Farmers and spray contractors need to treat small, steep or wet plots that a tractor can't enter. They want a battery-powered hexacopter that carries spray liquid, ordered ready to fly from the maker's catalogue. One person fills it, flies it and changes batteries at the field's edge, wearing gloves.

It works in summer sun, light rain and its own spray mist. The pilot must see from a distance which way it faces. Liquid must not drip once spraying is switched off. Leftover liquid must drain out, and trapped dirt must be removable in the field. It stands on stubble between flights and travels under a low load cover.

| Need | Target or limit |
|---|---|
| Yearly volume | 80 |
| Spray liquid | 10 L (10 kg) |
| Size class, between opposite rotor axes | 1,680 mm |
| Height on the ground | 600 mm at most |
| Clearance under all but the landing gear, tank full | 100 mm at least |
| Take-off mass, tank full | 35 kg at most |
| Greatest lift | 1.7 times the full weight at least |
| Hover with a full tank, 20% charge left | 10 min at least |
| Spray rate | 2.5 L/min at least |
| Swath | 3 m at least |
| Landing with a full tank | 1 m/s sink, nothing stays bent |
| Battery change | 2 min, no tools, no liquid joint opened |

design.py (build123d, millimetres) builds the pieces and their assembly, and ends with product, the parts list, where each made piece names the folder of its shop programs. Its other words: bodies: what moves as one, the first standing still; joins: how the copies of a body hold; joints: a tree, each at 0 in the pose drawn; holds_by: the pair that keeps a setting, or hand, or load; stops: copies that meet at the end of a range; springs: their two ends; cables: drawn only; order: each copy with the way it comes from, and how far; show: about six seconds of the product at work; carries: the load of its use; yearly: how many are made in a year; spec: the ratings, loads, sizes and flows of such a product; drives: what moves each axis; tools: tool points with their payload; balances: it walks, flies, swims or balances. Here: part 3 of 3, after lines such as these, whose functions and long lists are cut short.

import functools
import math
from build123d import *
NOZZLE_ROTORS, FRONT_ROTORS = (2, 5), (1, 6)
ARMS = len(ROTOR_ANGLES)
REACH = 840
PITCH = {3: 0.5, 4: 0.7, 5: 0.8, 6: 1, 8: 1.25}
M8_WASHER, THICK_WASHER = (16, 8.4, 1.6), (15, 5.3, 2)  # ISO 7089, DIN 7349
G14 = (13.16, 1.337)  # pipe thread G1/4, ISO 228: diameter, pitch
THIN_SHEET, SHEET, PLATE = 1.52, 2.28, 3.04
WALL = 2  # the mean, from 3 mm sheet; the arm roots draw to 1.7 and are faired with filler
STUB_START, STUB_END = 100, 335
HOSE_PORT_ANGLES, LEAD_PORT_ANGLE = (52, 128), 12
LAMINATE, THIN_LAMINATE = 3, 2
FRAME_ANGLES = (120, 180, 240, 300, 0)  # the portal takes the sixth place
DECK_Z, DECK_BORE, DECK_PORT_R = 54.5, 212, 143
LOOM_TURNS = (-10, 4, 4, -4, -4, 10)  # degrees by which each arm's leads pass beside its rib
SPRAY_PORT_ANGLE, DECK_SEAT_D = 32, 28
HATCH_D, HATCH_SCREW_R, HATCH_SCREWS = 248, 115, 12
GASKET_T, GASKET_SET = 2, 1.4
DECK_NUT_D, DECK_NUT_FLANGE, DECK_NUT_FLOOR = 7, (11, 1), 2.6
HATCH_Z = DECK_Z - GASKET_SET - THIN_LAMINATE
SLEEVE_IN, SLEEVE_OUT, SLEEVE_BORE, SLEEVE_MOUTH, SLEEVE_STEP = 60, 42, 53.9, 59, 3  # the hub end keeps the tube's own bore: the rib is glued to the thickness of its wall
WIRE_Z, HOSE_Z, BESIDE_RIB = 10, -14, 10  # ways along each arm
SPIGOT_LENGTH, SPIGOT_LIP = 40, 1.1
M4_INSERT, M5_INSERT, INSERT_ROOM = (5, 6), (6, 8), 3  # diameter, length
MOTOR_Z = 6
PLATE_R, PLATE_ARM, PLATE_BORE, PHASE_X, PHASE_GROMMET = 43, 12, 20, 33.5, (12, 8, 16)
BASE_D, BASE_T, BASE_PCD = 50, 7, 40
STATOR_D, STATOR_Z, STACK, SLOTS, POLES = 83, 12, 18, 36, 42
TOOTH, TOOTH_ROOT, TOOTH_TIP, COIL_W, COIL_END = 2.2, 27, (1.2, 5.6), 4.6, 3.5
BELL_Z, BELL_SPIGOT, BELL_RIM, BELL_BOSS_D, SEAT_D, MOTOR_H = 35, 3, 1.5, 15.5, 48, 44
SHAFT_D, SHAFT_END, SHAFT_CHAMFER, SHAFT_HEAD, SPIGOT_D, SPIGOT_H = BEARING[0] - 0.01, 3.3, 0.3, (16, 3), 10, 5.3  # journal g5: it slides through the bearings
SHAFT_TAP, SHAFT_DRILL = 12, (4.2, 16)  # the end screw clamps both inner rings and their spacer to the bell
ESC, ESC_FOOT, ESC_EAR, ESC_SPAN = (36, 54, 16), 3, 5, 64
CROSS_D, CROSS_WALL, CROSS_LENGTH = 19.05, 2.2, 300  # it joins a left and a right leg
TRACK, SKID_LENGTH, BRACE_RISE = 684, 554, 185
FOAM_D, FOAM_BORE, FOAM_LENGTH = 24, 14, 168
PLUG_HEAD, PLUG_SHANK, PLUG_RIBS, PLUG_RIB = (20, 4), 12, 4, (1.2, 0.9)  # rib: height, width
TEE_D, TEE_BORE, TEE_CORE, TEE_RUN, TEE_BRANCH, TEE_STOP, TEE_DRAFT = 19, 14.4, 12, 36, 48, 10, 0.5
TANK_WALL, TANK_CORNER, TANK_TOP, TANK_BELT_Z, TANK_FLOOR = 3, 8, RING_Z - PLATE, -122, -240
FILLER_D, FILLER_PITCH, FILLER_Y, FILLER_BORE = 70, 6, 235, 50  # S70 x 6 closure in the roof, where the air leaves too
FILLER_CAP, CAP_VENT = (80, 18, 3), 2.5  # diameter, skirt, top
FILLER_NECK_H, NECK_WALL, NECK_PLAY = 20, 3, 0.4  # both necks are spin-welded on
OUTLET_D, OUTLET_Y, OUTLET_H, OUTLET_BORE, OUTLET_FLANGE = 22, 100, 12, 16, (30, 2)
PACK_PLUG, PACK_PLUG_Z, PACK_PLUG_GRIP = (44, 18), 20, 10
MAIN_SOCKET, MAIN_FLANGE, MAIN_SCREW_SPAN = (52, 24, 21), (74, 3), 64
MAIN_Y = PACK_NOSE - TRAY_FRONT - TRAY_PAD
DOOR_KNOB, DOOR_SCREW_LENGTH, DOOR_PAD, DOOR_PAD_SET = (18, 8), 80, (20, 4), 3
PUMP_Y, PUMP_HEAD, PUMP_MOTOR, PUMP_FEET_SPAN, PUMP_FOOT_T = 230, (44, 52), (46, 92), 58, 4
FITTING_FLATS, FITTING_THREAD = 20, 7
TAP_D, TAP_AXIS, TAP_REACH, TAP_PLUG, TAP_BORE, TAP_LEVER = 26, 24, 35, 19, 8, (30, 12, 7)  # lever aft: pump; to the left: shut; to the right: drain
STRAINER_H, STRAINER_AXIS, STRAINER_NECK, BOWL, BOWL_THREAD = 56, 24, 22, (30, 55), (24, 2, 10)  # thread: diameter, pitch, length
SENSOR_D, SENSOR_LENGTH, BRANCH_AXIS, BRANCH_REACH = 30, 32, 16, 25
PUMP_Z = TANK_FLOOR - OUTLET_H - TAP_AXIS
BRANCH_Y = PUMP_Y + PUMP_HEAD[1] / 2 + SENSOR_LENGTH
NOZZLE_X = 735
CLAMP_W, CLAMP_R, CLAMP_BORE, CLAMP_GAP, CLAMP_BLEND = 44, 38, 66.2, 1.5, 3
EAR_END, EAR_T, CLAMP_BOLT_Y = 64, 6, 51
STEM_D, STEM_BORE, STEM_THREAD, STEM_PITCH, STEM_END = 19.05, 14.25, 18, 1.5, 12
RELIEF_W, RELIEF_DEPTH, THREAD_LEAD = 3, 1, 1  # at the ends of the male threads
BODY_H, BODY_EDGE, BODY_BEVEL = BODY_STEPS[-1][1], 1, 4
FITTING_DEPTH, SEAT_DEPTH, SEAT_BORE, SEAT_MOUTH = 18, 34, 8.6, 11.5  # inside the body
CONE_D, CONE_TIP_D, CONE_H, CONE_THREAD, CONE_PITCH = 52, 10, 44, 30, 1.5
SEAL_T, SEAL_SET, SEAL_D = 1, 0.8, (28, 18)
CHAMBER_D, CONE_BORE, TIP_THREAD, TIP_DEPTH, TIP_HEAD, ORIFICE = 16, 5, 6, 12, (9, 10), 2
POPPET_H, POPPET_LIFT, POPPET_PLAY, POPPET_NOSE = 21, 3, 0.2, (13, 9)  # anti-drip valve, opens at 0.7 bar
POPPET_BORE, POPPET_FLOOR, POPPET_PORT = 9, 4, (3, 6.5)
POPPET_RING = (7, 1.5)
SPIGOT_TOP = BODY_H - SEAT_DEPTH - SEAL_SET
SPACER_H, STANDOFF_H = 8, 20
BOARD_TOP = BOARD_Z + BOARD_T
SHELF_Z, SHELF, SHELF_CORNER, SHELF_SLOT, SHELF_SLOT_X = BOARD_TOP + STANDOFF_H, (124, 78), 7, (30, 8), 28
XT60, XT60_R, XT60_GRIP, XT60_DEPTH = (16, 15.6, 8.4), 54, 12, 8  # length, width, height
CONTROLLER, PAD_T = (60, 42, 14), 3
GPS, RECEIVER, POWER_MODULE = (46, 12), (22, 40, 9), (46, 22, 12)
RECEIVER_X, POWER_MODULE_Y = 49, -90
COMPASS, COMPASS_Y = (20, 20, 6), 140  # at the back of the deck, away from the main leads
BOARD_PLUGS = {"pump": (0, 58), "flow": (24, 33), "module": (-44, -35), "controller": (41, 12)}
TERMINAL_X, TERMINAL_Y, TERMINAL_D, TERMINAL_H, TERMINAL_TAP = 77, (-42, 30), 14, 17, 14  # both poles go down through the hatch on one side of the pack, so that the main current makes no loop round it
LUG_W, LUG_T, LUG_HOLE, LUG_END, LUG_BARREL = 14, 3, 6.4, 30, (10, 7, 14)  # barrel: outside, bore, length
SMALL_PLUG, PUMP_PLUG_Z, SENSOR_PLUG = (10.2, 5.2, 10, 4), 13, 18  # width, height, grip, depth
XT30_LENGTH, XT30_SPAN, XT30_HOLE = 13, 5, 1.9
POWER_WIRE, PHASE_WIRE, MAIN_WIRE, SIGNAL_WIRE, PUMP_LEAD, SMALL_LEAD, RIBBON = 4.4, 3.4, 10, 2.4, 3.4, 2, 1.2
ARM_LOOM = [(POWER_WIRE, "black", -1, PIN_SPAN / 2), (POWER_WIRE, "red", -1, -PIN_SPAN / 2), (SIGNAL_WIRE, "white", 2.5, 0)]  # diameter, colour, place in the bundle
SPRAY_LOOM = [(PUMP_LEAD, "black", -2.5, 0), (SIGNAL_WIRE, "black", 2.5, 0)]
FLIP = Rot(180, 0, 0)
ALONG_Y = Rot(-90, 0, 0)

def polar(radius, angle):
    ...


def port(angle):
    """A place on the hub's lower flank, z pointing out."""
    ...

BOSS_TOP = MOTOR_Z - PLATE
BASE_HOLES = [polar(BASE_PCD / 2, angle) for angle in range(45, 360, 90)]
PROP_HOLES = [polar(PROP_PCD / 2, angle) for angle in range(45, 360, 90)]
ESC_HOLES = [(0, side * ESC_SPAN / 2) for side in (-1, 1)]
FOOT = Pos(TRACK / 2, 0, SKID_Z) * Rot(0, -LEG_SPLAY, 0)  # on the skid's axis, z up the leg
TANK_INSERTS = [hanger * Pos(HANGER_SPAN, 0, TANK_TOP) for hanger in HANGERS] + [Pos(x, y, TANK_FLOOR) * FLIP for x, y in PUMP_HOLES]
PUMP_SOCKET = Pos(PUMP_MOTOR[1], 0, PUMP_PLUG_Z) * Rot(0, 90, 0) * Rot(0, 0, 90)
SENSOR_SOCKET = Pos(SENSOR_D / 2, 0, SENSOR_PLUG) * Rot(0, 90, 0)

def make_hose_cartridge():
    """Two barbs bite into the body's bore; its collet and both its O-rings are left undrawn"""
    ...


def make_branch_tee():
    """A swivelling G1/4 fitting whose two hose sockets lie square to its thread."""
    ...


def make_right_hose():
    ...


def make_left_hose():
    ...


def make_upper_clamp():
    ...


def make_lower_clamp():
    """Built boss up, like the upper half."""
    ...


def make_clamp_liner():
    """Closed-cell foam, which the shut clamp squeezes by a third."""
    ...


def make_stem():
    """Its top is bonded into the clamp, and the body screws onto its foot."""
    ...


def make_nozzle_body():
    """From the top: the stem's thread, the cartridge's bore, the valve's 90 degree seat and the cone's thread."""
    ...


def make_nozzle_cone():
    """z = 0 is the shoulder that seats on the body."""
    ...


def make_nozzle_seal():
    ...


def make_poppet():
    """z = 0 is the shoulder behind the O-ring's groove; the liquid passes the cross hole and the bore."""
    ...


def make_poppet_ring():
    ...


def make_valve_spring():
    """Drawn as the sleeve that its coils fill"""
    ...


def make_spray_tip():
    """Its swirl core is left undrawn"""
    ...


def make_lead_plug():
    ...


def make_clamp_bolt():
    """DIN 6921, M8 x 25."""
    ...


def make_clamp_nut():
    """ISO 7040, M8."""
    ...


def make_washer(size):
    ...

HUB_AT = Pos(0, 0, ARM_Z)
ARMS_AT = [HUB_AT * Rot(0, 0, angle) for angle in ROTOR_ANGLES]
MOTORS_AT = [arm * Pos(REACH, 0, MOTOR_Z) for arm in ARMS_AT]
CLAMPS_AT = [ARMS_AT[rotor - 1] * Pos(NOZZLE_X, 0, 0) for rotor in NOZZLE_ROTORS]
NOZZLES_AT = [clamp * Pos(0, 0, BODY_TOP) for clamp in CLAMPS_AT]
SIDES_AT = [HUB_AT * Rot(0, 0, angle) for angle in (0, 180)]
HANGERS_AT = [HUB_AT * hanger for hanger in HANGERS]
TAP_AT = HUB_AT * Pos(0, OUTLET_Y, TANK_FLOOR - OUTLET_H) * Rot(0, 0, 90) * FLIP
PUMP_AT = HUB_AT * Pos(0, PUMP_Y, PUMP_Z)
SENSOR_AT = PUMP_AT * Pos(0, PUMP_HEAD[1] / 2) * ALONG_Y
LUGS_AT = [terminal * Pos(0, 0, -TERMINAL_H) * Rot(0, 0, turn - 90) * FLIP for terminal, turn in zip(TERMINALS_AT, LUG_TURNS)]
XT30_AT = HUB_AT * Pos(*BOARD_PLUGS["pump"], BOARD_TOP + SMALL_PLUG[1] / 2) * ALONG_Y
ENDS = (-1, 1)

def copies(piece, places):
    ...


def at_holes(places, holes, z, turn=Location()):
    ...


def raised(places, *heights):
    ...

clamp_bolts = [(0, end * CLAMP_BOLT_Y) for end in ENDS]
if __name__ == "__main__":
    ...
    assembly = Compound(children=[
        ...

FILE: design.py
        *copies(make_lead_plug(), [PUMP_AT * PUMP_SOCKET, SENSOR_AT * SENSOR_SOCKET]),  # Lead plug
        HUB_AT * Pos(0, BRANCH_Y, PUMP_Z) * ALONG_Y * make_branch_tee(),  # Branch tee-1
        HUB_AT * make_left_hose(),  # Left hose-1
        HUB_AT * make_right_hose(),  # Right hose-1
        *copies(make_clamp_liner(), [clamp * Rot(0, 90, 0) for clamp in CLAMPS_AT]),  # Clamp liner
        *copies(make_upper_clamp(), CLAMPS_AT),  # Upper clamp
        *copies(make_lower_clamp(), [clamp * FLIP for clamp in CLAMPS_AT]),  # Lower clamp
        *copies(make_clamp_bolt(), at_holes(CLAMPS_AT, clamp_bolts, CLAMP_GAP / 2 + EAR_T)),  # Clamp bolt
        *copies(make_washer(M8_WASHER), at_holes(CLAMPS_AT, clamp_bolts, -CLAMP_GAP / 2 - EAR_T, FLIP)),  # Clamp washer
        *copies(make_clamp_nut(), at_holes(CLAMPS_AT, clamp_bolts, -CLAMP_GAP / 2 - EAR_T - M8_WASHER[2], FLIP)),  # Clamp nut
        *copies(make_stem(), NOZZLES_AT),  # Stem
        *copies(make_nozzle_body(), NOZZLES_AT),  # Nozzle body
        *copies(make_hose_cartridge(), raised(NOZZLES_AT, -FITTING_DEPTH)),  # Hose cartridge
        *copies(make_nozzle_seal(), raised(NOZZLES_AT, -SEAT_DEPTH - SEAL_SET)),  # Nozzle seal
        *copies(make_poppet(), raised(NOZZLES_AT, -SEAT_DEPTH)),  # Poppet
        *copies(make_poppet_ring(), raised(NOZZLES_AT, POPPET_RING[1] / 2 - SEAT_DEPTH)),  # Poppet ring
        *copies(make_valve_spring(), raised(NOZZLES_AT, -SEAT_DEPTH - POPPET_H - POPPET_LIFT)),  # Valve spring
        *copies(make_nozzle_cone(), raised(NOZZLES_AT, -BODY_H)),  # Nozzle cone
        *copies(make_spray_tip(), raised(NOZZLES_AT, -BODY_H - CONE_H)),  # Spray tip
    ])


ROTORS = range(1, ARMS + 1)
ABOVE, BELOW, FRONT, BACK = [0, 0, 1], [0, 0, -1], [0, -1, 0], [0, 1, 0]
WHITE, RED, BLACK = "#ececec paint", "#e3283c paint", "black plastic"
ALLOY, HARD_ALLOY, SHEET_ALLOY, PHENOLIC = "aluminium 6061-T6", "aluminium 7075-T6", "aluminium 5052-H32", "phenolic laminate"
STATOR = "outrunner stator 83 x 18, 36 slots, wound for 100 rpm/V, 60 V 34 A, 60 A peak, varnished"
PUMP = "diaphragm pump with DC motor 12 V 45 W, 3.5 L/min, 4 bar, bypass at 5 bar, FKM valves, G1/4 ports, with keyed socket"
BALL_BEARING = "stainless ball bearing S6901-2RS C3, 12 x 24 x 6, with rubber seals"
TAP = "three-way ball valve, L-port 8 mm, G1/4 male, 12 mm push-in and 12 mm spigot, 10 bar, FKM seats, with lever"
STRAINER = "line strainer, 12 mm push-in to G1/4 male, 50 mesh thimble of 30 cm2 in a screw-off bowl, 10 bar, FKM seals"


def named(piece, unit=1, each=1):
    """The copies of a piece that belong to one of several like units."""
    return [f"{piece}-{k}" for k in range(each * (unit - 1) + 1, each * unit + 1)]


DECK_GROMMETS = [*named("Arm grommet", 1, ARMS), "Spray grommet-1"]
FRAMES = named("Centre frame", 1, len(FRAME_ANGLES))


def spot(place, point=(0, 0, 0)):
    return [round(value, 3) for value in (place * Pos(*point)).position]


def heading(place, way):
    return [round(value, 4) for value in ((place * Pos(*way)).position - place.position).normalized()]


def made(folder, material, finish, **more):
    return {"folder": folder, "material": material, "finish": finish, **more}


def bought(name, material, finish, grams, **more):
    return {"bought": name, "material": material, "finish": finish, "grams": grams, **more}


def stainless(name):
    return {"bought": name, "finish": "stainless steel"}


def thread(male, size, start, end):
    """size: diameter and pitch; start and end: points, or heights on the piece's axis."""
    start, end = [list(p) if isinstance(p, tuple) else [0, 0, p] for p in (start, end)]
    return {"male": male, "d": size[0], "pitch": size[1], "from": start, "to": end}


def tapped(d, holes, start, end):
    return [thread(False, (d, PITCH[d]), (x, y, start), (x, y, end)) for x, y in holes]


def joined(kind, pieces, host):
    return [[piece, host, kind] for piece in pieces]


def put(pieces, way=None, travel=None):
    step = {"put": [pieces] if isinstance(pieces, str) else pieces}
    return step if way is None else {**step, "from": way, "travel": travel}


def laid(pieces, how):
    return {"put": pieces, "in_place": how}


def group(name, steps, way, travel):
    return [{"group": name, "steps": steps}, put("@" + name, way, travel)]


def tube_of(rotor):
    if rotor in FRONT_ROTORS:
        return f"Front arm tube-{FRONT_ROTORS.index(rotor) + 1}"
    return f"Arm tube-{[r for r in ROTORS if r not in FRONT_ROTORS].index(rotor) + 1}"


def propeller_of(rotor):
    return f"Propeller {'CCW' if rotor % 2 else 'CW'}-{(rotor + 1) // 2}"


def rotor_body(k):
    return [f"Motor bell-{k}", f"Magnet ring-{k}", f"Motor shaft-{k}", f"Bearing spacer-{k}", f"End washer-{k}", f"End screw-{k}", f"Propeller cap-{k}", propeller_of(k), *named("Bearing inner ring", k, 2), *named("Propeller screw", k, 4)]


def arm_joins(k):
    sleeve, base, shaft, bell = f"Root sleeve-{k}", f"Motor base-{k}", f"Motor shaft-{k}", f"Motor bell-{k}"
    return [*joined("glue", ["Lower shell-1", "Upper shell-1", tube_of(k)], sleeve), *joined("glue", [sleeve, "Belly ring-1", "Deck-1"], f"Root rib-{k}"), [f"Pod-{k}", tube_of(k), "glue"],
            *joined("press", named("Pod insert", k, 4), f"Pod-{k}"), *joined("press", [f"Stator core-{k}", *named("Bearing outer ring", k, 2)], base), [bell, shaft, "press"], [f"Phase grommet-{k}", f"Motor plate-{k}", "snap"],
            [f"Magnet ring-{k}", bell, "press"], [f"Magnet ring-{k}", bell, "glue"], [f"Motor socket-{k}", "Distribution board-1", "solder"], [f"Motor plug-{k}", f"Motor socket-{k}", "press"],
            [f"Controller plug-{k}", f"Speed controller-{k}", "press"]]


def gear_joins(side):
    joins = []
    for k, socket, angle in zip((2 * side - 1, 2 * side), (f"Leg socket B-{side}", f"Leg socket A-{side}"), ((300, 0), (120, 180))[side - 1]):
        joins += [*joined("glue", ["Lower shell-1", "Belly ring-1", FRAMES[FRAME_ANGLES.index(angle)]], socket), [f"Socket insert-{k}", socket, "press"], *joined("glue", [f"Leg-{k}", f"Skid-{side}"], f"Tee-{k}"),
                  *joined("glue", [f"Leg-{k}", f"Brace-{side}"], f"Tee-{k + 4}"), *joined("press", [f"Skid sleeve-{k}", f"Skid plug-{k}"], f"Skid-{side}")]
    return joins


def nozzle_joins(k):
    pod = f"Pod-{NOZZLE_ROTORS[k - 1]}"
    return [*joined("clamp", [f"Upper clamp-{k}", f"Lower clamp-{k}"], f"Clamp liner-{k}"), [f"Clamp liner-{k}", pod, "glue"], [f"Stem-{k}", f"Lower clamp-{k}", "glue"], [f"Poppet ring-{k}", f"Poppet-{k}", "snap"],
            [f"Hose cartridge-{k}", f"Nozzle body-{k}", "press"], *joined("press", ["Branch tee-1", f"Hose cartridge-{k}"], ("Left hose-1", "Right hose-1")[k - 1])]


def airframe_steps():
    steps = [put("Lower shell-1"), *group("belly", [put("Belly ring-1"), put(named("Clinch nut", 1, 4), ABOVE, 10)], BELOW, 30)]
    for k, socket in enumerate(("Leg socket B-1", "Leg socket A-1", "Leg socket B-2", "Leg socket A-2"), 1):
        steps += group(f"socket {k}", [put(socket), put(f"Socket insert-{k}", ABOVE, 15)], ABOVE, 120)
    for piece, angles in (("Lead grommet", [LEAD_PORT_ANGLE]), ("Hose grommet", HOSE_PORT_ANGLES)):
        steps += [put(f"{piece}-{k}", heading(port(angle), ABOVE), 15) for k, angle in enumerate(angles, 1)]
    steps += [put(FRAMES, ABOVE, 20), *group("portal", [put("Portal-1"), put(named("Portal insert", 1, 2), BACK, 80)], ABOVE, 80)]
    for k, arm in zip(ROTORS, ARMS_AT):
        steps += group(f"root {k}", [put(f"Root sleeve-{k}"), put(f"Root rib-{k}", heading(arm, (-1, 0, 0)), SLEEVE_IN)], ABOVE, 140)
    deck = group("deck", [put("Deck-1"), put(named("Deck nut", 1, HATCH_SCREWS), ABOVE, 10), put([*DECK_GROMMETS, "Compass-1"], ABOVE, 15)], BELOW, 80)
    steps += group("dome", [put("Upper shell-1"), *deck], ABOVE, 70)
    for k, arm in zip(ROTORS, ARMS_AT):
        out = heading(arm, (1, 0, 0))
        steps += [put(tube_of(k), out, SLEEVE_OUT + 10), *group(f"pod {k}", [put(f"Pod-{k}"), put(named("Pod insert", k, 4), ABOVE, 45)], out, SPIGOT_LENGTH + 10), put(named("Blind rivet", k, 2), BELOW, 10)]
    return steps


def gear_steps(side):
    place, (first, second) = SIDES_AT[side - 1], (2 * side - 1, 2 * side)
    down, fore, aft = heading(place * FOOT, BELOW), heading(place, (0, -1, 0)), heading(place, (0, 1, 0))
    steps = [put(f"Leg-{first}"), put(f"Tee-{first + 4}", down, BRACE_RISE + 20), put(f"Brace-{side}", aft, TEE_BRANCH),
             *group(f"leg {second}", [put(f"Leg-{second}"), put(f"Tee-{second + 4}", down, BRACE_RISE + 20)], aft, TEE_BRANCH),
             put(named("Tee", side, 2), down, TEE_BRANCH), put(f"Skid-{side}", aft, SKID_LENGTH)]
    for k, way in ((first, fore), (second, aft)):
        steps += [put(f"Skid sleeve-{k}", way, FOAM_LENGTH + 10), put(f"Skid plug-{k}", way, PLUG_SHANK + 10)]
    return [*group(f"side frame {side}", steps, heading(place, (1, 0, 0)), 130), put(named("Leg bolt", side, 2), BELOW, 45)]


def motor_steps(k):
    """Only outer rings are pressed, and after the stator; the shaft slides through, so that no force passes the balls."""
    lower, upper = map(list, zip(named("Bearing outer ring", k, 2), named("Bearing inner ring", k, 2)))
    rotor = [put(f"Motor bell-{k}"), put(f"Motor shaft-{k}", ABOVE, 50), put(f"Magnet ring-{k}", BELOW, 45)]
    plate = group(f"plate {k}", [put(f"Motor plate-{k}"), put(f"Phase grommet-{k}", ABOVE, 15)], BELOW, 10)
    steps = [put(f"Motor base-{k}"), put([f"Stator core-{k}", f"Stator windings-{k}"], ABOVE, 35), put(lower, BELOW, 15), put(f"Bearing spacer-{k}", ABOVE, 30), put(upper, ABOVE, 15), *group(f"bell {k}", rotor, ABOVE, 45),
             put(f"End washer-{k}", BELOW, 10), put(f"End screw-{k}", BELOW, 20), *plate, put(named("Motor screw", k, 4), BELOW, 15), put(f"Speed controller-{k}", BELOW, 10), put(named("Controller screw", k, 2), BELOW, 25),
             put(f"Controller plug-{k}", heading(ARMS_AT[k - 1], (1, 0, 0)), 12)]
    return [*group(f"drive {k}", steps, ABOVE, 70), put(named("Plate screw", k, 4), ABOVE, 60)]


def avionics_steps():
    board = [put("Distribution board-1"), put(named("Main terminal", 1, 2), BELOW, 10), put([*named("Motor socket", 1, ARMS), "Pump socket-1"], ABOVE, 10), put("Damping pad-1", ABOVE, 15), put("Flight controller-1", ABOVE, 20)]
    shelf = [put("Radio shelf-1"), put(["Satellite receiver-1", "Receiver-1"], ABOVE, 10)]
    steps = [put("Hatch-1"), put(["Hatch gasket-1", "Vent patch-1", "Power module-1", *named("Spacer", 1, 4), *named("Main grommet", 1, 2)], ABOVE, 20), *group("board", board, ABOVE, 30),
             put(named("Board screw", 1, 4), BELOW, 20), put(named("Standoff", 1, 4), ABOVE, 30), *group("shelf", shelf, ABOVE, 20), put(named("Shelf screw", 1, 4), ABOVE, 20),
             *[put(f"Motor plug-{k}", heading(arm, (1, 0, 0)), 12) for k, arm in zip(ROTORS, ARMS_AT)], put("Pump plug-1", BACK, 10)]
    return [*group("avionics", steps, BELOW, 190), put(named("Hatch screw", 1, HATCH_SCREWS), BELOW, 150)]

def tray_steps():
    """The tray rises through the belly ring and moves forward onto it. The main leads are bolted on from below, with the hatch shut."""
    tray = [put("Battery tray-1"), put(named("Tray insert", 1, 2), BELOW, 15), put(named("Tray insert", 2, 2), FRONT, 15), put("Main socket-1", FRONT, 15), put(named("Main socket screw", 1, 2), FRONT, 30)]
    return [{"group": "tray", "steps": tray}, {"put": ["@tray"], "path": [[0, 28, 0], [0, 0, -58], [0, 12, 0], [0, 0, -90]]}, put(named("Tray screw", 1, 2), BELOW, 20),
            put(named("Main lug", 1, 2), BELOW, 150), put(named("Lug washer", 1, 2), BELOW, 150), put(named("Lug screw", 1, 2), BELOW, 150), put(named("Cross tube", 1, 2), [1, 0, 0], CROSS_LENGTH + 60)]


def battery_steps():
    """The last three steps alone are a change of packs."""
    door = [put("Battery door-1"), put("Door gasket-1", FRONT, 60), put("Door pad-1", FRONT, 5)]
    return [{"group": "door", "steps": door}, put("Battery pack-1", BACK, 420), put("@door", BACK, 140), put(named("Door screw", 1, 2), BACK, 90)]


def nozzle_steps(k):
    poppet = group(f"poppet {k}", [put(f"Poppet-{k}"), put(f"Poppet ring-{k}", ABOVE, 5)], ABOVE, 30)
    cone = [put(f"Nozzle cone-{k}"), put(f"Spray tip-{k}", BELOW, 20), put(f"Valve spring-{k}", ABOVE, 30), *poppet, put(f"Nozzle seal-{k}", ABOVE, 10)]
    steps = [put(f"Nozzle body-{k}"), put(f"Hose cartridge-{k}", ABOVE, 35), *group(f"valve {k}", cone, BELOW, 30), put(f"Stem-{k}", ABOVE, 30), put(f"Lower clamp-{k}", ABOVE, 25)]
    return [laid([f"Clamp liner-{k}"], "wound"), *group(f"nozzle {k}", steps, BELOW, 50), put(f"Upper clamp-{k}", ABOVE, 50), put(named("Clamp bolt", k, 2), ABOVE, 40),
            put(named("Clamp washer", k, 2), BELOW, 25), put(named("Clamp nut", k, 2), BELOW, 25)]


def tank_steps():
    pump = [put(["Pump case-1", "Pump shaft-1"]), put("Strainer-1", FRONT, 15), put("Strainer bowl-1", [1, 0, 0], 15), put("Flow sensor-1", BACK, 15), put("Branch tee-1", BACK, 15), put("Suction hose-1", FRONT, 30)]
    steps = [put("Tank-1"), put(named("Tank insert", 1, 4), ABOVE, 15), put(named("Tank insert", 2, 4), BELOW, 25), put("Filler neck-1", ABOVE, 10), put("Outlet neck-1", BELOW, 10),
             put("Filler basket-1", ABOVE, 70), put("Filler cap-1", ABOVE, 30), *group("bracket", [put("Pump bracket-1"), put(named("Pump nut", 1, 4), ABOVE, 10)], BELOW, 25), put(named("Tank screw", 2, 4), BELOW, 25),
             put(["Tap body-1", "Tap plug-1"], BELOW, 15), *group("pump", pump, BACK, 90), put(named("Pump screw", 1, 4), BELOW, 70), put(named("Tank bracket", 1, 4), ABOVE, 10), put(named("Tank screw", 1, 4), ABOVE, 20)]
    screws = [{"put": [f"Hanger {piece}-{k}"], "path": [[0, 0, -drop], [50 * value for value in heading(hanger, (-1, 0, 0))]]} for k, hanger in enumerate(HANGERS_AT, 1) for piece, drop in (("washer", 3), ("screw", 14))]
    # The delivery hoses are drawn through the arms before the nozzles go on, and only plugged into the tee here
    return [*group("tank module", steps, BELOW, 60), *screws, laid(["Left hose-1", "Right hose-1"], "threaded"), put(named("Lead plug", 1, 2), [1, 0, 0], 10)]


def propeller_steps(k):
    return [put(f"Propeller cap-{k}", ABOVE, 25), put(propeller_of(k), ABOVE, 20), put(named("Propeller screw", k, 4), ABOVE, 20)]


# Cable runs
OUT, IN, RISING, FALLING, AFT, FORE = (1, 0, 0), (-1, 0, 0), (0, 0, 1), (0, 0, -1), (0, 1, 0), (0, -1, 0)
PLUG_END, PLUG_Z = XT60_R + XT60[0] + XT60_GRIP, BOARD_TOP + XT60[2] / 2
ESC_Z = MOTOR_Z - PLATE - ESC_FOOT - ESC[2] / 2
ARCH_Z = 74  # over the deck
LOOP_BEND, LOOP_Z, POD_LOOP_Z = 17, -22, -36  # slack in the hub lets the hatch down, once the main lugs are off; slack in the pod lets the drive up to its plug
SPRAY_LOOP_TOP, MAIN_BEND = 30, 3 * MAIN_WIRE
MAIN_PAIR, MAIN_PASS, MAIN_JOIN_Y = MAIN_WIRE + 1, (92, TERMINAL_Y[0], 24), -112  # the minus lead passes outside the plus lug's screw, then runs under the plus lead


def cable(d, colour, *stations):
    """stations: a place, a point in it and the way that the cable runs there."""
    return {"d": d, "finish": f"{colour} rubber", "through": [["airframe", spot(place, point), heading(place, way)] for place, point, way in stations]}


def arm_cables(arm, aside):
    runs, turn_x, beside, lane = [], REACH + ESC[0] / 2 + XT60_GRIP, arm * Rot(0, 0, aside), math.copysign(BESIDE_RIB, aside)
    for d, colour, lift, y in ARM_LOOM:
        down, up = DECK_PORT_R + lift, DECK_PORT_R + 2 * LOOP_BEND - lift
        arch, loop, turn = ARCH_Z - DECK_Z - 3 + lift, LOOP_BEND - lift, (ESC_Z - POD_LOOP_Z) / 2 - lift
        hub = [(down - arch, ARCH_Z + lift, OUT), (down, DECK_Z + 3, FALLING), (down, LOOP_Z, FALLING), (down + loop, LOOP_Z - loop, OUT), (up, LOOP_Z, RISING),
               (up, WIRE_Z - LOOP_BEND, RISING), (up + LOOP_BEND + lift, WIRE_Z + lift, OUT)]
        pod = [(NOZZLE_X, WIRE_Z + lift, OUT), (REACH - ESC[0] / 2, POD_LOOP_Z + lift, OUT), (turn_x, POD_LOOP_Z + lift, OUT), (turn_x + turn, (ESC_Z + POD_LOOP_Z) / 2, RISING), (turn_x, ESC_Z - lift, IN)]
        runs.append(cable(d, colour, (arm, (PLUG_END, y, PLUG_Z + lift), OUT), *[(beside, (x, y, z), along) for x, z, along in hub],
                          *[(arm, (x, lane + y, WIRE_Z + lift), OUT) for x in (STUB_END - SLEEVE_IN, STUB_END)], *[(arm, (x, y, z), along) for x, z, along in pod]))
    for x, y in (polar(2.1, angle) for angle in (0, 120, 240)):
        rise = [(arm, (REACH - PHASE_X - x, y, z), RISING) for z in (BOSS_TOP, MOTOR_Z + STATOR_Z - COIL_END - 0.5)]
        runs.append(cable(PHASE_WIRE, "black", (arm, (REACH - ESC[0] / 2, y, ESC_Z - 3 - x), IN), *rise))
    return runs


def supply_cables():
    runs, y = [], MAIN_Y - MAIN_SOCKET[2] + MAIN_WIRE / 2 + 3
    upper, lower = PACK_PLUG_Z + MAIN_PAIR / 2, PACK_PLUG_Z - MAIN_PAIR / 2
    bypass = [(HUB_AT, MAIN_PASS, (0, -1, -0.4)), (HUB_AT, (TERMINAL_X, MAIN_JOIN_Y, lower), FORE)]
    for z, colour, lug, way in zip((upper, lower), ("red", "black"), LUGS_AT, ([], bypass)):
        runs.append(cable(MAIN_WIRE, colour, (lug, (LUG_END, 0, LUG_BARREL[0] / 2), OUT), *way, (HUB_AT, (TERMINAL_X, y + MAIN_BEND, z), FORE),
                          *[(HUB_AT, (x, y, z), IN) for x in (TERMINAL_X - MAIN_BEND, MAIN_SOCKET[0] / 2)]))
    return runs


def spray_cables():
    """From the board over the deck, through a slack loop, out at the flank and down beside the tank."""
    flank, step, (x0, y0) = HUB_AT * port(LEAD_PORT_ANGLE), (SPRAY_PORT_ANGLE - LEAD_PORT_ANGLE) / 4, BOARD_PLUGS["flow"]
    bend = DECK_PORT_R * math.radians(step)
    starts = [[(XT30_AT, (0, 0, XT30_LENGTH + SMALL_PLUG[2]), RISING), (HUB_AT, (16, 97, 72), OUT), (HUB_AT, (62, 88, 82), (1, -0.3, 0))],
              [(HUB_AT, (x0, y0, BOARD_TOP), RISING), (HUB_AT, (x0, y0 + 14, BOARD_TOP + 14), AFT), (HUB_AT, (50, 79, 83), OUT)]]
    ends = [[(HUB_AT, (126, 205, -238), (0, 0.3, -1)), (PUMP_AT * PUMP_SOCKET, (0, 0, SMALL_PLUG[2]), FALLING)],
            [(HUB_AT, (104, 250, -236), (-0.5, 0.5, -1)), (SENSOR_AT * SENSOR_SOCKET, (0, 0, SMALL_PLUG[2]), FALLING)]]
    loop = [(0, DECK_Z + 3, FALLING), (0, LOOP_Z, FALLING), (1, LOOP_Z - bend, FORE), (2, LOOP_Z, RISING), (2, SPRAY_LOOP_TOP, RISING), (3, SPRAY_LOOP_TOP + bend, FORE), (4, SPRAY_LOOP_TOP, FALLING), (4, LOOP_Z, FALLING)]
    runs = []
    for start, end, (d, colour, out, _) in zip(starts, ends, SPRAY_LOOM):
        (x, y), arch = polar(DECK_PORT_R + out, SPRAY_PORT_ANGLE), ARCH_Z - DECK_Z - 3 + out
        slack = [(HUB_AT * Rot(0, 0, SPRAY_PORT_ANGLE - k * step), (DECK_PORT_R + out, 0, z), way) for k, z, way in loop]
        runs.append(cable(d, colour, *start, (HUB_AT, (x - arch, y, ARCH_Z + out), OUT), *slack, (flank, (-out, 0, -WALL / 2), RISING),
                          (HUB_AT, (182 + out, 70, -92), (-0.3, 1, -0.5)), (HUB_AT, (152 + out, 150, -155), (-0.4, 0.7, -0.8)), *end))
    return runs


def avionics_cables():
    top, shelf, module = BOARD_TOP + PAD_T + CONTROLLER[2], SHELF_Z + THIN_LAMINATE, HATCH_Z + THIN_LAMINATE + POWER_MODULE[2]
    port_z, y = top - 4, 11
    feed, inlet = Vector(*BOARD_PLUGS["module"], BOARD_TOP), Vector(-y, POWER_MODULE_Y, module)
    across = Vector(inlet.X - feed.X, inlet.Y - feed.Y).normalized()
    arch = [(HUB_AT, feed + across * 15 + (0, 0, 15), across), (HUB_AT, inlet - across * 9 + (0, 0, 9), across)]
    return [cable(RIBBON, "grey", (HUB_AT, (CONTROLLER[0] / 2, BOARD_PLUGS["controller"][1], port_z), OUT), (HUB_AT, (*BOARD_PLUGS["controller"], BOARD_TOP), FALLING)),
            cable(SMALL_LEAD, "black", (HUB_AT, (math.sqrt(GPS[0] ** 2 / 4 - y ** 2), y, shelf + 6), OUT), (HUB_AT, (SHELF_SLOT_X, y, top), FALLING)),
            cable(SMALL_LEAD, "black", (HUB_AT, (RECEIVER[0] / 2 - RECEIVER_X, -y, shelf + 5), OUT), (HUB_AT, (-SHELF_SLOT_X, -y, top), FALLING)),
            cable(SMALL_LEAD, "black", (HUB_AT, (0, COMPASS_Y - COMPASS[1] / 2, DECK_Z + LAMINATE + 3), FORE), (HUB_AT, (-18, 114, 68), IN), (HUB_AT, (-36, 102, 74), FORE), (HUB_AT, (-22, 90, 80), OUT),
                  (HUB_AT, (-4, 78, 80), FORE), (HUB_AT, (-20, 66, 80), IN), (HUB_AT, (-36, 52, 78), FORE), (HUB_AT, (-y, CONTROLLER[1] / 2, port_z), FORE)),
            cable(SIGNAL_WIRE, "red", (HUB_AT, feed, RISING), *arch, (HUB_AT, inlet, FALLING)),
            cable(SMALL_LEAD, "black", (HUB_AT, (y, POWER_MODULE_Y, module), RISING), (HUB_AT, (y, POWER_MODULE_Y + 10, module + 10), AFT), (HUB_AT, (y, -CONTROLLER[1] / 2, port_z), AFT))]


def spin(turns):
    return {f"rotor {k}": 360 * turns * (1 if k % 2 else -1) for k in ROTORS}


STEM_SIZE, CONE_SIZE, TIP_SIZE, FILLER_SIZE = (STEM_THREAD, STEM_PITCH), (CONE_THREAD, CONE_PITCH), (TIP_THREAD, PITCH[TIP_THREAD]), (FILLER_D, FILLER_PITCH)
G14_STUB = [thread(True, G14, 0, -FITTING_THREAD)]
VALVES = {f"valve {k}": -POPPET_LIFT for k in (1, 2)}

product = {
    "name": "Six-rotor crop sprayer, 1680 mm, 10 L",
    "yearly": 80,
    "pieces": {
        "Lower shell": made("lower_shell", "ASA", WHITE),
        "Upper shell": made("upper_shell", "ASA", WHITE),
        "Centre frame": made("centre_frame", PHENOLIC, BLACK),
        "Deck": made("deck", PHENOLIC, BLACK),
        "Hatch": made("hatch", PHENOLIC, BLACK),
        "Hatch gasket": made("hatch_gasket", "foam", "dark grey foam"),
        "Radio shelf": made("radio_shelf", PHENOLIC, BLACK),
        "Root rib": made("root_rib", SHEET_ALLOY, "aluminium"),
        "Belly ring": made("belly_ring", SHEET_ALLOY, WHITE),
        "Root sleeve": made("root_sleeve", ALLOY, "aluminium"),
        "Arm tube": made("arm_tube", ALLOY, WHITE),
        "Front arm tube": made("arm_tube", ALLOY, RED),
        "Pod": made("pod", "ASA", WHITE),
        "Motor plate": made("motor_plate", SHEET_ALLOY, "aluminium", threads=tapped(3, ESC_HOLES, 0, PLATE)),
        "Motor base": made("motor_base", ALLOY, "aluminium", threads=tapped(4, BASE_HOLES, 0, BASE_T)),
        "Motor shaft": made("motor_shaft", "stainless steel 303", "stainless steel", threads=tapped(5, [(0, 0)], SHAFT_END, SHAFT_END + SHAFT_TAP)),
        "Bearing spacer": made("bearing_spacer", ALLOY, "aluminium"),
        "Motor bell": made("motor_bell", ALLOY, "aluminium", threads=tapped(4, PROP_HOLES, MOTOR_H, BELL_Z)),
        "Propeller cap": made("propeller_cap", "aluminium 3003-H14", WHITE),
        "Leg socket A": made("leg_socket_a", "PA12", "white plastic"),
        "Leg socket B": made("leg_socket_b", "PA12", "white plastic"),
        "Cross tube": made("cross_tube", HARD_ALLOY, "aluminium"),
        "Leg": made("leg", "alloy steel 42CrMo4", WHITE),
        "Brace": made("brace", ALLOY, WHITE),
        "Skid": made("skid", HARD_ALLOY, WHITE),
        "Tee": made("tee", "PA6-GF30", "#ececec plastic"),
        "Skid sleeve": made("skid_sleeve", "foam", "#3d4a35 plastic"),
        "Tank": made("tank", "HDPE", "#e4e8ee plastic"),
        "Tank bracket": made("tank_bracket", SHEET_ALLOY, "aluminium"),
        "Battery tray": made("battery_tray", "PA12", "white plastic"),
        "Portal": made("portal", "PA12", "white plastic"),
        "Battery door": made("battery_door", "PA12", "white plastic"),
        "Door gasket": made("door_gasket", "foam", "dark grey foam"),
        "Pump bracket": made("pump_bracket", SHEET_ALLOY, "aluminium"),
        "Clamp liner": made("clamp_liner", "foam", "black foam"),
        "Upper clamp": made("upper_clamp", "PA12", BLACK),
        "Lower clamp": made("lower_clamp", "PA12", BLACK),
        "Stem": made("stem", ALLOY, "black paint", threads=[thread(True, STEM_SIZE, -STEM_END, -RELIEF_W)]),
        "Nozzle body": made("nozzle_body", "acetal (POM)", "#e3283c plastic", threads=[thread(False, STEM_SIZE, 0, 3 - FITTING_DEPTH), thread(False, CONE_SIZE, -BODY_H, -SEAT_DEPTH)]),
        "Nozzle cone": made("nozzle_cone", "acetal (POM)", "#55585e plastic", threads=[thread(True, CONE_SIZE, SPIGOT_TOP, RELIEF_W), thread(False, TIP_SIZE, -CONE_H, TIP_DEPTH + 2 - CONE_H)]),
        "Nozzle seal": made("nozzle_seal", "rubber FKM", "black rubber"),
        "Poppet": made("poppet", "acetal (POM)", "white plastic"),
        "Valve spring": made("valve_spring", "stainless steel 304", "stainless steel"),
        "Distribution board": made("distribution_board", "FR4", "green plastic"),
        "Stator core": bought(STATOR, "electrical steel M270-35A", "blackened steel", 230),
        "Stator windings": bought(STATOR, "copper", "copper", 120),
        "Magnet ring": bought("outrunner magnet ring 92 x 28, epoxy-coated steel yoke with 42 plated NdFeB magnets", "mild steel S235", "black paint", 140),
        "Bearing outer ring": bought(BALL_BEARING, "stainless steel 420", "stainless steel", 7),
        "Bearing inner ring": bought(BALL_BEARING, "stainless steel 420", "stainless steel", 4),
        **{f"{use} washer": bought("thick washer DIN 7349 M5, 15 x 2", "stainless steel 304", "stainless steel", 2.4) for use in ("End", "Hanger")},
        "Speed controller": bought("brushless speed controller 12S 80 A, current-limited, potted, with sealed socket and phase leads", "aluminium", "black paint", 90),
        **{f"Propeller {hand}": bought(f"carbon-epoxy propeller 30 x 10.5 inch, {hand}, balanced, 5000 rpm, bore 10, four M4 on a 30 circle", "carbon-epoxy laminate", WHITE, 115) for hand in ("CCW", "CW")},
        "Blind rivet": bought("blind rivet 3.2 x 6, dome, aluminium, grip 1.5 to 3.5", "aluminium AlMg3.5", "aluminium", 0.34, set=True),
        "Skid plug": bought("ribbed tube end plug, domed, for tube 14.3 x 1.5", "LDPE", "#3a3f3a plastic", 2),
        "Battery pack": bought("plug-in lithium-polymer battery pack 12S 44.4 V 22 Ah 25C, cased, with balancing and protection board, thermistor, 400 A fuse, anti-spark switch and blind-mate plug", "lithium polymer", "#30343a plastic", 5300),
        "Door pad": bought("self-adhesive foam pad 20 x 4", "foam", "black foam", 0.5),
        "Main socket": bought("blind-mate battery socket 2-pole, 250 A, 400 A peak, keyed, sealed IP67, with potted 25 mm2 leads", "PA6", BLACK, 55),
        "Main terminal": bought("press-fit terminal M6, 12 square pins, 250 A, 400 A peak", "brass", "tin", 19, threads=tapped(6, [(0, 0)], -TERMINAL_H, TERMINAL_TAP - TERMINAL_H)),
        "Main lug": bought("tube lug 25 mm2, M6, crimped", "copper, tinned", "tin", 12),
        "Motor socket": bought("XT60IPW-M board socket, 60 A, with signal pin", "PA6", "#e8b81c plastic", 4),
        "Motor plug": bought("XT60I-F plug, 60 A, with signal pin", "PA6", "#e8b81c plastic", 4),
        "Controller plug": bought("sealed plug IP67, two 60 A poles and signal pin, keyed", "PA6", BLACK, 5),
        "Pump socket": bought("XT30PW-F board socket, 15 A", "PA6", "#e8b81c plastic", 1.5),
        "Pump plug": bought("XT30U-M plug, 15 A", "PA6", "#e8b81c plastic", 1.5),
        "Lead plug": bought("sealed plug 3-pole, 10 A, keyed", "PA6", BLACK, 2),
        "Flight controller": bought("flight controller 5 V 2 W, cased, with gyroscopes, accelerometers and barometer", "ABS", "dark grey plastic", 48),
        "Damping pad": bought("self-adhesive damping pad 56 x 38 x 3", "foam", "black foam", 2),
        "Satellite receiver": bought("satellite receiver 5 V 0.5 W", "ABS", BLACK, 25),
        "Compass": bought("three-axis compass 5 V 0.05 W, cased", "ABS", BLACK, 4),
        "Vent patch": bought("self-adhesive membrane vent 12 mm", "PET", "white plastic", 0.1),  # a porous film on a polyester backing, which carries the adhesive
        "Receiver": bought("radio receiver 2.4 GHz 5 V 0.3 W", "ABS", BLACK, 10),
        "Power module": bought("power module, 60 V in, 5 V 3 A out, fused, with voltage sensing", "ABS", BLACK, 22),
        "Pump case": bought(PUMP, "PP-GF30", BLACK, 330, threads=[thread(False, G14, (0, end * PUMP_HEAD[1] / 2, 0), (0, end * (PUMP_HEAD[1] / 2 - 10), 0)) for end in ENDS]),
        "Pump shaft": bought(PUMP, "steel C45", "steel", 110),
        "Flow sensor": bought("Hall flow sensor 5 V, 0.3 to 6 L/min, G1/4, with keyed socket", "acetal (POM)", BLACK, 25, threads=[*G14_STUB, thread(False, G14, SENSOR_LENGTH, SENSOR_LENGTH - 10)]),
        "Tap body": bought(TAP, "acetal (POM)", BLACK, 26, threads=G14_STUB),
        "Tap plug": bought(TAP, "acetal (POM)", BLACK, 9),
        "Branch tee": bought("push-in swivel tee G1/4, 8 mm tube, 10 bar, FKM seals", "acetal (POM)", BLACK, 16, threads=G14_STUB),
        "Hose cartridge": bought("barbed push-in cartridge for plastics, 8 mm tube, bore 12 x 12, 10 bar, FKM seals", "stainless steel 316", "stainless steel", 6),
        "Suction hose": bought("polyurethane hose 12 x 8.5", "TPU", "#dfe8f0 plastic", 6, flexible=True),
        "Left hose": bought("polyurethane hose 8 x 5.5", "TPU", "#dfe8f0 plastic", 38, flexible=True),
        "Right hose": bought("polyurethane hose 8 x 5.5", "TPU", "#dfe8f0 plastic", 38, flexible=True),
        "Filler neck": bought("spin-weld filler neck S70 x 6", "HDPE", "#e4e8ee plastic", 20, threads=[thread(True, FILLER_SIZE, FILLER_NECK_H, 0)]),
        "Outlet neck": bought("spin-weld outlet boss G1/4", "HDPE", "#e4e8ee plastic", 5, threads=[thread(False, G14, -OUTLET_H, FITTING_THREAD + 2 - OUTLET_H)]),
        "Filler cap": bought("vented screw cap S70 x 6 with sealing lip and splash valve", "PP", "white plastic", 35, threads=[thread(False, FILLER_SIZE, -FILLER_CAP[1], 0)]),
        "Filler basket": bought("filler basket 42 x 45, 20 mesh, for an S70 neck", "PP", "white plastic", 7),
        "Strainer": bought(STRAINER, "PP", BLACK, 22, threads=[*G14_STUB, thread(False, BOWL_THREAD[:2], (STRAINER_NECK, 0, STRAINER_AXIS), (STRAINER_NECK - BOWL_THREAD[2], 0, STRAINER_AXIS))]),
        "Strainer bowl": bought(STRAINER, "PP", "#dfe8f0 plastic", 20, threads=[thread(True, BOWL_THREAD[:2], 0, 1 - BOWL_THREAD[2])]),
        "Spray tip": bought("hollow-cone spray tip M6, 2 mm, 1.6 L/min at 3 bar", "stainless steel 316", "blackened steel", 4, threads=[thread(True, TIP_SIZE, TIP_DEPTH, 0)]),
        "Poppet ring": {"bought": "ORING 7x1.5", "material": "rubber FKM"},
        **{f"{loom} grommet": bought(f"split membrane grommet 20 mm, tapered lip, 2 mm panel, for leads of {leads}", "rubber", "black rubber", 2.3, flexible=True)
           for loom, leads in (("Arm", "4.4, 4.4 and 2.4"), ("Spray", "3.4 and 2.4"))},
        "Main grommet": bought("quick-fit grommet 18 x 14, tapered lip, 2 mm panel", "rubber", "black rubber", 1.5, flexible=True),
        "Lead grommet": bought("quick-fit grommet 20 x 15, tapered lip, 2 mm panel", "rubber", "black rubber", 2.2, flexible=True),
        "Hose grommet": bought("quick-fit grommet 12 x 8, tapered lip, 2 mm panel", "rubber", "black rubber", 1, flexible=True),
        "Phase grommet": bought("quick-fit grommet 12 x 8, tapered lip, 3 mm panel", "rubber", "black rubber", 1, flexible=True),
        "Deck nut": bought("flanged potting insert M4, blind, 7 x 8", "stainless steel 303", "stainless steel", 2.1, threads=tapped(4, [(0, 0)], -LAMINATE - GASKET_SET, DECK_NUT_FLOOR)),
        "Spacer": bought("aluminium round spacer M3 x 8, plain, outside 6", "aluminium", "plain aluminium", 0.44),
        "Standoff": bought("hexagon standoff M3 x 20, female-female, 5.5 across flats, brass", "brass", "brass", 3.5, threads=[*tapped(3, [(0, 0)], 0, STANDOFF_H / 2), *tapped(3, [(0, 0)], STANDOFF_H, STANDOFF_H / 2)]),
        "Door screw": bought("captive knurled screw M5 x 80, head 18 x 8, with ratchet lock", "stainless steel 303", "stainless steel", 27, threads=[thread(True, (5, PITCH[5]), 15 - DOOR_SCREW_LENGTH, -DOOR_SCREW_LENGTH)]),
        "Clamp bolt": bought("hex flange bolt M8 x 25, class 8.8, zinc plated, DIN 6921", "steel, class 8.8", "zinc steel", 18.7, threads=[thread(True, (8, PITCH[8]), -2.5, -25)]),
        "Clamp nut": {"bought": "ISO7040 M8"},
        "Clamp washer": {"bought": "ISO7089 M8"},
        "Lug washer": bought("conical spring washer DIN 6796 M6, 14 x 1.5", "stainless spring steel 301", "stainless steel", 1.4),
        "Clinch nut": {"bought": "CLINCH M5"},
        "Pump nut": {"bought": "CLINCH M4"},
        "Pod insert": {"bought": "INSERT M4x6"},
        "Socket insert": {"bought": "INSERT M4x6"},
        "Tray insert": {"bought": "INSERT M4x6"},
        "Portal insert": {"bought": "INSERT M5x8"},
        "Tank insert": bought("flanged heat-set insert M5 x 8, knurled, for a 6 mm hole, flange 9 x 1, brass", "brass", "brass", 1.2, threads=tapped(5, [(0, 0)], 0, -M5_INSERT[1])),
        # All these screws are bought with a dry locking patch (DIN 267-28), which their standard names leave out
        "Lug screw": stainless("ISO4762 M6x16"),
        "End screw": stainless("ISO7380 M5x12"),
        "Plate screw": stainless("ISO4762 M4x8"),
        "Controller screw": stainless("ISO4762 M3x8"),
        "Leg bolt": stainless("ISO7380 M4x35"),
        "Motor screw": stainless("ISO7380 M4x10"),
        "Propeller screw": stainless("ISO7380 M4x12"),
        "Hatch screw": stainless("ISO7380 M4x8"),
        "Pump screw": stainless("ISO7380 M4x10"),
        "Board screw": stainless("ISO7380 M3x16"),
        "Shelf screw": stainless("ISO7380 M3x6"),
        "Main socket screw": stainless("ISO7380 M4x8"),
        "Tray screw": stainless("ISO7380 M4x10"),
        "Hanger screw": stainless("ISO7380 M5x12"),
        "Tank screw": stainless("ISO7380 M5x10"),
    },
    "bodies": {"airframe": ["Lower shell-1"], **{f"propeller {k}": rotor_body(k) for k in ROTORS}, "pump rotor": ["Pump shaft-1"], "tap plug": ["Tap plug-1"], **{f"poppet {k}": [f"Poppet-{k}", f"Poppet ring-{k}"] for k in (1, 2)}},
    "joins": [
        *joined("glue", ["Belly ring-1", *FRAMES, "Portal-1", "Upper shell-1"], "Lower shell-1"),
        *joined("glue", [*FRAMES, "Portal-1", "Deck-1"], "Upper shell-1"),
        ["Portal-1", "Deck-1", "glue"],
        *joined("glue", named("Deck nut", 1, HATCH_SCREWS), "Deck-1"),
        *joined("snap", DECK_GROMMETS, "Deck-1"),
        *joined("snap", ["Lead grommet-1", *named("Hose grommet", 1, 2)], "Lower shell-1"),
        *joined("press", named("Clinch nut", 1, 4), "Belly ring-1"),
        *[join for k in ROTORS for join in arm_joins(k)],
        *[join for k in (1, 2) for join in gear_joins(k) + nozzle_joins(k)],
        *joined("glue", ["Hatch gasket-1", "Vent patch-1", "Power module-1"], "Hatch-1"),
        ["Compass-1", "Deck-1", "glue"],
        *joined("snap", named("Main grommet", 1, 2), "Hatch-1"),
        *joined("press", named("Main terminal", 1, 2), "Distribution board-1"),
        ["Pump socket-1", "Distribution board-1", "solder"],
        ["Pump plug-1", "Pump socket-1", "press"],
        *joined("glue", ["Distribution board-1", "Flight controller-1"], "Damping pad-1"),
        *joined("glue", ["Satellite receiver-1", "Receiver-1"], "Radio shelf-1"),
        *joined("press", named("Tank insert", 1, len(TANK_INSERTS)), "Tank-1"),
        ["Filler basket-1", "Filler neck-1", "rests"],
        *joined("weld", ["Filler neck-1", "Outlet neck-1"], "Tank-1"),
        *joined("press", ["Tap body-1", "Strainer-1"], "Suction hose-1"),
        *joined("press", named("Pump nut", 1, 4), "Pump bracket-1"),
        *joined("press", named("Tray insert", 1, 4), "Battery tray-1"),
        *joined("press", named("Portal insert", 1, 2), "Portal-1"),
        *joined("glue", ["Door gasket-1", "Door pad-1"], "Battery door-1"),
        ["Battery pack-1", "Main socket-1", "press"],
        ["Lead plug-1", "Pump case-1", "press"],
        ["Lead plug-2", "Flow sensor-1", "press"],
    ],
    "joints": [  # the controller turns the odd rotors anticlockwise and the even ones clockwise; four screws off the axis drive each cap and propeller
        *[{"name": f"rotor {k}", "type": "hinge", "on": "airframe", "moves": f"propeller {k}", "at": spot(motor), "axis": ABOVE} for k, motor in zip(ROTORS, MOTORS_AT)],
        {"name": "pump", "type": "hinge", "on": "airframe", "moves": "pump rotor", "at": spot(PUMP_AT), "axis": [1, 0, 0]},
        {"name": "tap", "type": "hinge", "on": "airframe", "moves": "tap plug", "at": spot(TAP_AT, (0, 0, TAP_AXIS)), "axis": ABOVE, "holds_by": ["Tap plug-1", "Tap body-1"]},
        *[{"name": f"valve {k}", "type": "slide", "on": "airframe", "moves": f"poppet {k}", "at": spot(nozzle, (0, 0, -SEAT_DEPTH)), "axis": ABOVE, "range": [-POPPET_LIFT, 0], "holds_by": "load"} for k, nozzle in enumerate(NOZZLES_AT, 1)],
    ],
    # The spring's 4.7 N shuts each valve on its O-ring, 0.2 before the poppet's shoulder would stop
    "stops": [{"joint": f"valve {k}", "at": at, "between": [f"Poppet-{k}", f"{piece}-{k}"]} for k in (1, 2) for at, piece in ((0, "Nozzle body"), (-POPPET_LIFT, "Nozzle cone"))],
    "springs": [{"copy": f"Valve spring-{k}", "from": ["airframe", spot(nozzle, (0, 0, -SEAT_DEPTH - POPPET_H - POPPET_LIFT))], "to": [f"poppet {k}", spot(nozzle, (0, 0, -SEAT_DEPTH - POPPET_FLOOR))]} for k, nozzle in enumerate(NOZZLES_AT, 1)],
    "drives": [  # a rotor lifts 50 N at 2600 rpm and 1.8 N m, and 102 N at 3700 rpm and 3.6 N m
        *[{"joint": f"rotor {k}", "by": [f"Stator core-{k}", f"Magnet ring-{k}"], "rated": 3.4, "peak": 5.7, "speed": 22200} for k in ROTORS],
        {"joint": "pump", "by": ["Pump case-1", "Pump shaft-1"], "rated": 0.1, "peak": 0.25, "speed": 18000},
    ],
    "tools": [{"on": "Tank-1", "at": spot(HUB_AT, (0, 0, TANK_BELT_Z)), "payload_kg": 10}],
    "balances": True,
    # 44.4 V: one 12S 22 Ah pack, with its own 400 A fuse and switch; 76 A in hover, 216 A at full thrust, 360 A for a moment. Drawing the pack isolates all.
    #   Two 25 mm2 leads, 0.14 and 0.22 m long, run as a pair from its socket to the board's terminals: 5 and 8 W at full thrust, 0.4 K/s.
    #   Each motor (34 A, 60 A peak): 80 A fuse and XT60I socket on the board, 12 AWG pair and throttle lead along its arm, sealed plug at the 80 A controller in the pod, three 14 AWG phase leads.
    # 12 V 5 A: step-down converter on the board. Pump (3.8 A): gate driver for a 3.3 V signal and transistor on the board, two-core lead with a plug at each end.
    # 5 V 0.1 A: regulator on the board, from the 12 V rail. It feeds the gate driver and, by a three-core lead, the flow sensor.
    # 5 V 3 A: power module, fed from the board. Flight controller: its lead; compass, satellite and radio receivers: one lead each from the controller.
    #   A ribbon carries six throttles, the pump's signal, the flow pulses at 3.3 V and two grounds between controller and board, and no supply.
    #   The small plugs at the ends of these leads are left undrawn
    # Stop: the transmitter's switch cuts all six throttles and the pump. The motors are sensorless, and have no brakes or encoders.
    "cables": [*[run for arm, turn in zip(ARMS_AT, LOOM_TURNS) for run in arm_cables(arm, turn)], *supply_cables(), *spray_cables(), *avionics_cables()],
    "order": [
        *airframe_steps(),
        *[step for k in ROTORS for step in motor_steps(k)],
        *avionics_steps(),
        *tray_steps(),
        *[step for side in (1, 2) for step in gear_steps(side)],
        *[step for k in (1, 2) for step in nozzle_steps(k)],
        *tank_steps(),
        *battery_steps(),
        *[step for k in ROTORS for step in propeller_steps(k)],
    ],
    "show": [
        {"move": spin(1), "seconds": 1.5},
        {"move": {**spin(2), "pump": 720, **VALVES}, "seconds": 0.8, "steady": True},
        {"move": {**spin(7), "pump": 3600}, "seconds": 2.7, "steady": True},
        {"move": {**spin(8), **dict.fromkeys(VALVES, 0)}, "seconds": 1},
    ],
    "carries": [{"on": ["Tank-1"], "newtons": 98}],  # 10 litres
    "spec": {
        "grams": 18200,
        "volts": 44.4,
        "watts": 3400,
        "loads": [
            {"on": "Belly ring-1", "newtons": 1300, "way": BELOW},  # what a full landing at 1 m/s adds to the weight
            {"in": "Tank-1", "bar": 0.05},  # the liquid's own head: the tank is vented
            {"in": "Hatch-1", "bar": 0.01},  # the bay is vented, and only keeps spray out
            *[{"in": body, "bar": 5} for body in named("Nozzle body", 1, 2)],  # a blocked tip
            *[{"on": f"Motor base-{k}", "newtons": 102, "way": ABOVE} for k in FRONT_ROTORS[:1] + NOZZLE_ROTORS[:1]],
        ],
        "flows": [
            {"of": "water", "bar": 0.05, "in": spot(HUB_AT, (0, OUTLET_Y, TANK_FLOOR)), "out": spot(PUMP_AT, (0, -PUMP_HEAD[1] / 2, 0)), "open": {"tap": 0}, "shut": {"tap": 90}, "bore": 6},
            {"of": "water", "bar": 0.05, "in": spot(HUB_AT, (0, OUTLET_Y, TANK_FLOOR)), "out": spot(TAP_AT, (0, TAP_REACH - 2, TAP_AXIS)), "open": {"tap": -90}, "shut": {"tap": 0}, "bore": 6},
            *[{"of": "water", "bar": 3, "in": spot(PUMP_AT, (0, PUMP_HEAD[1] / 2, 0)), "out": spot(nozzle, (0, 0, 2 - BODY_H - CONE_H)), "open": {valve: -POPPET_LIFT}, "shut": {valve: 0}, "bore": ORIFICE}
              for valve, nozzle in zip(VALVES, NOZZLES_AT)],
        ],
    },
}
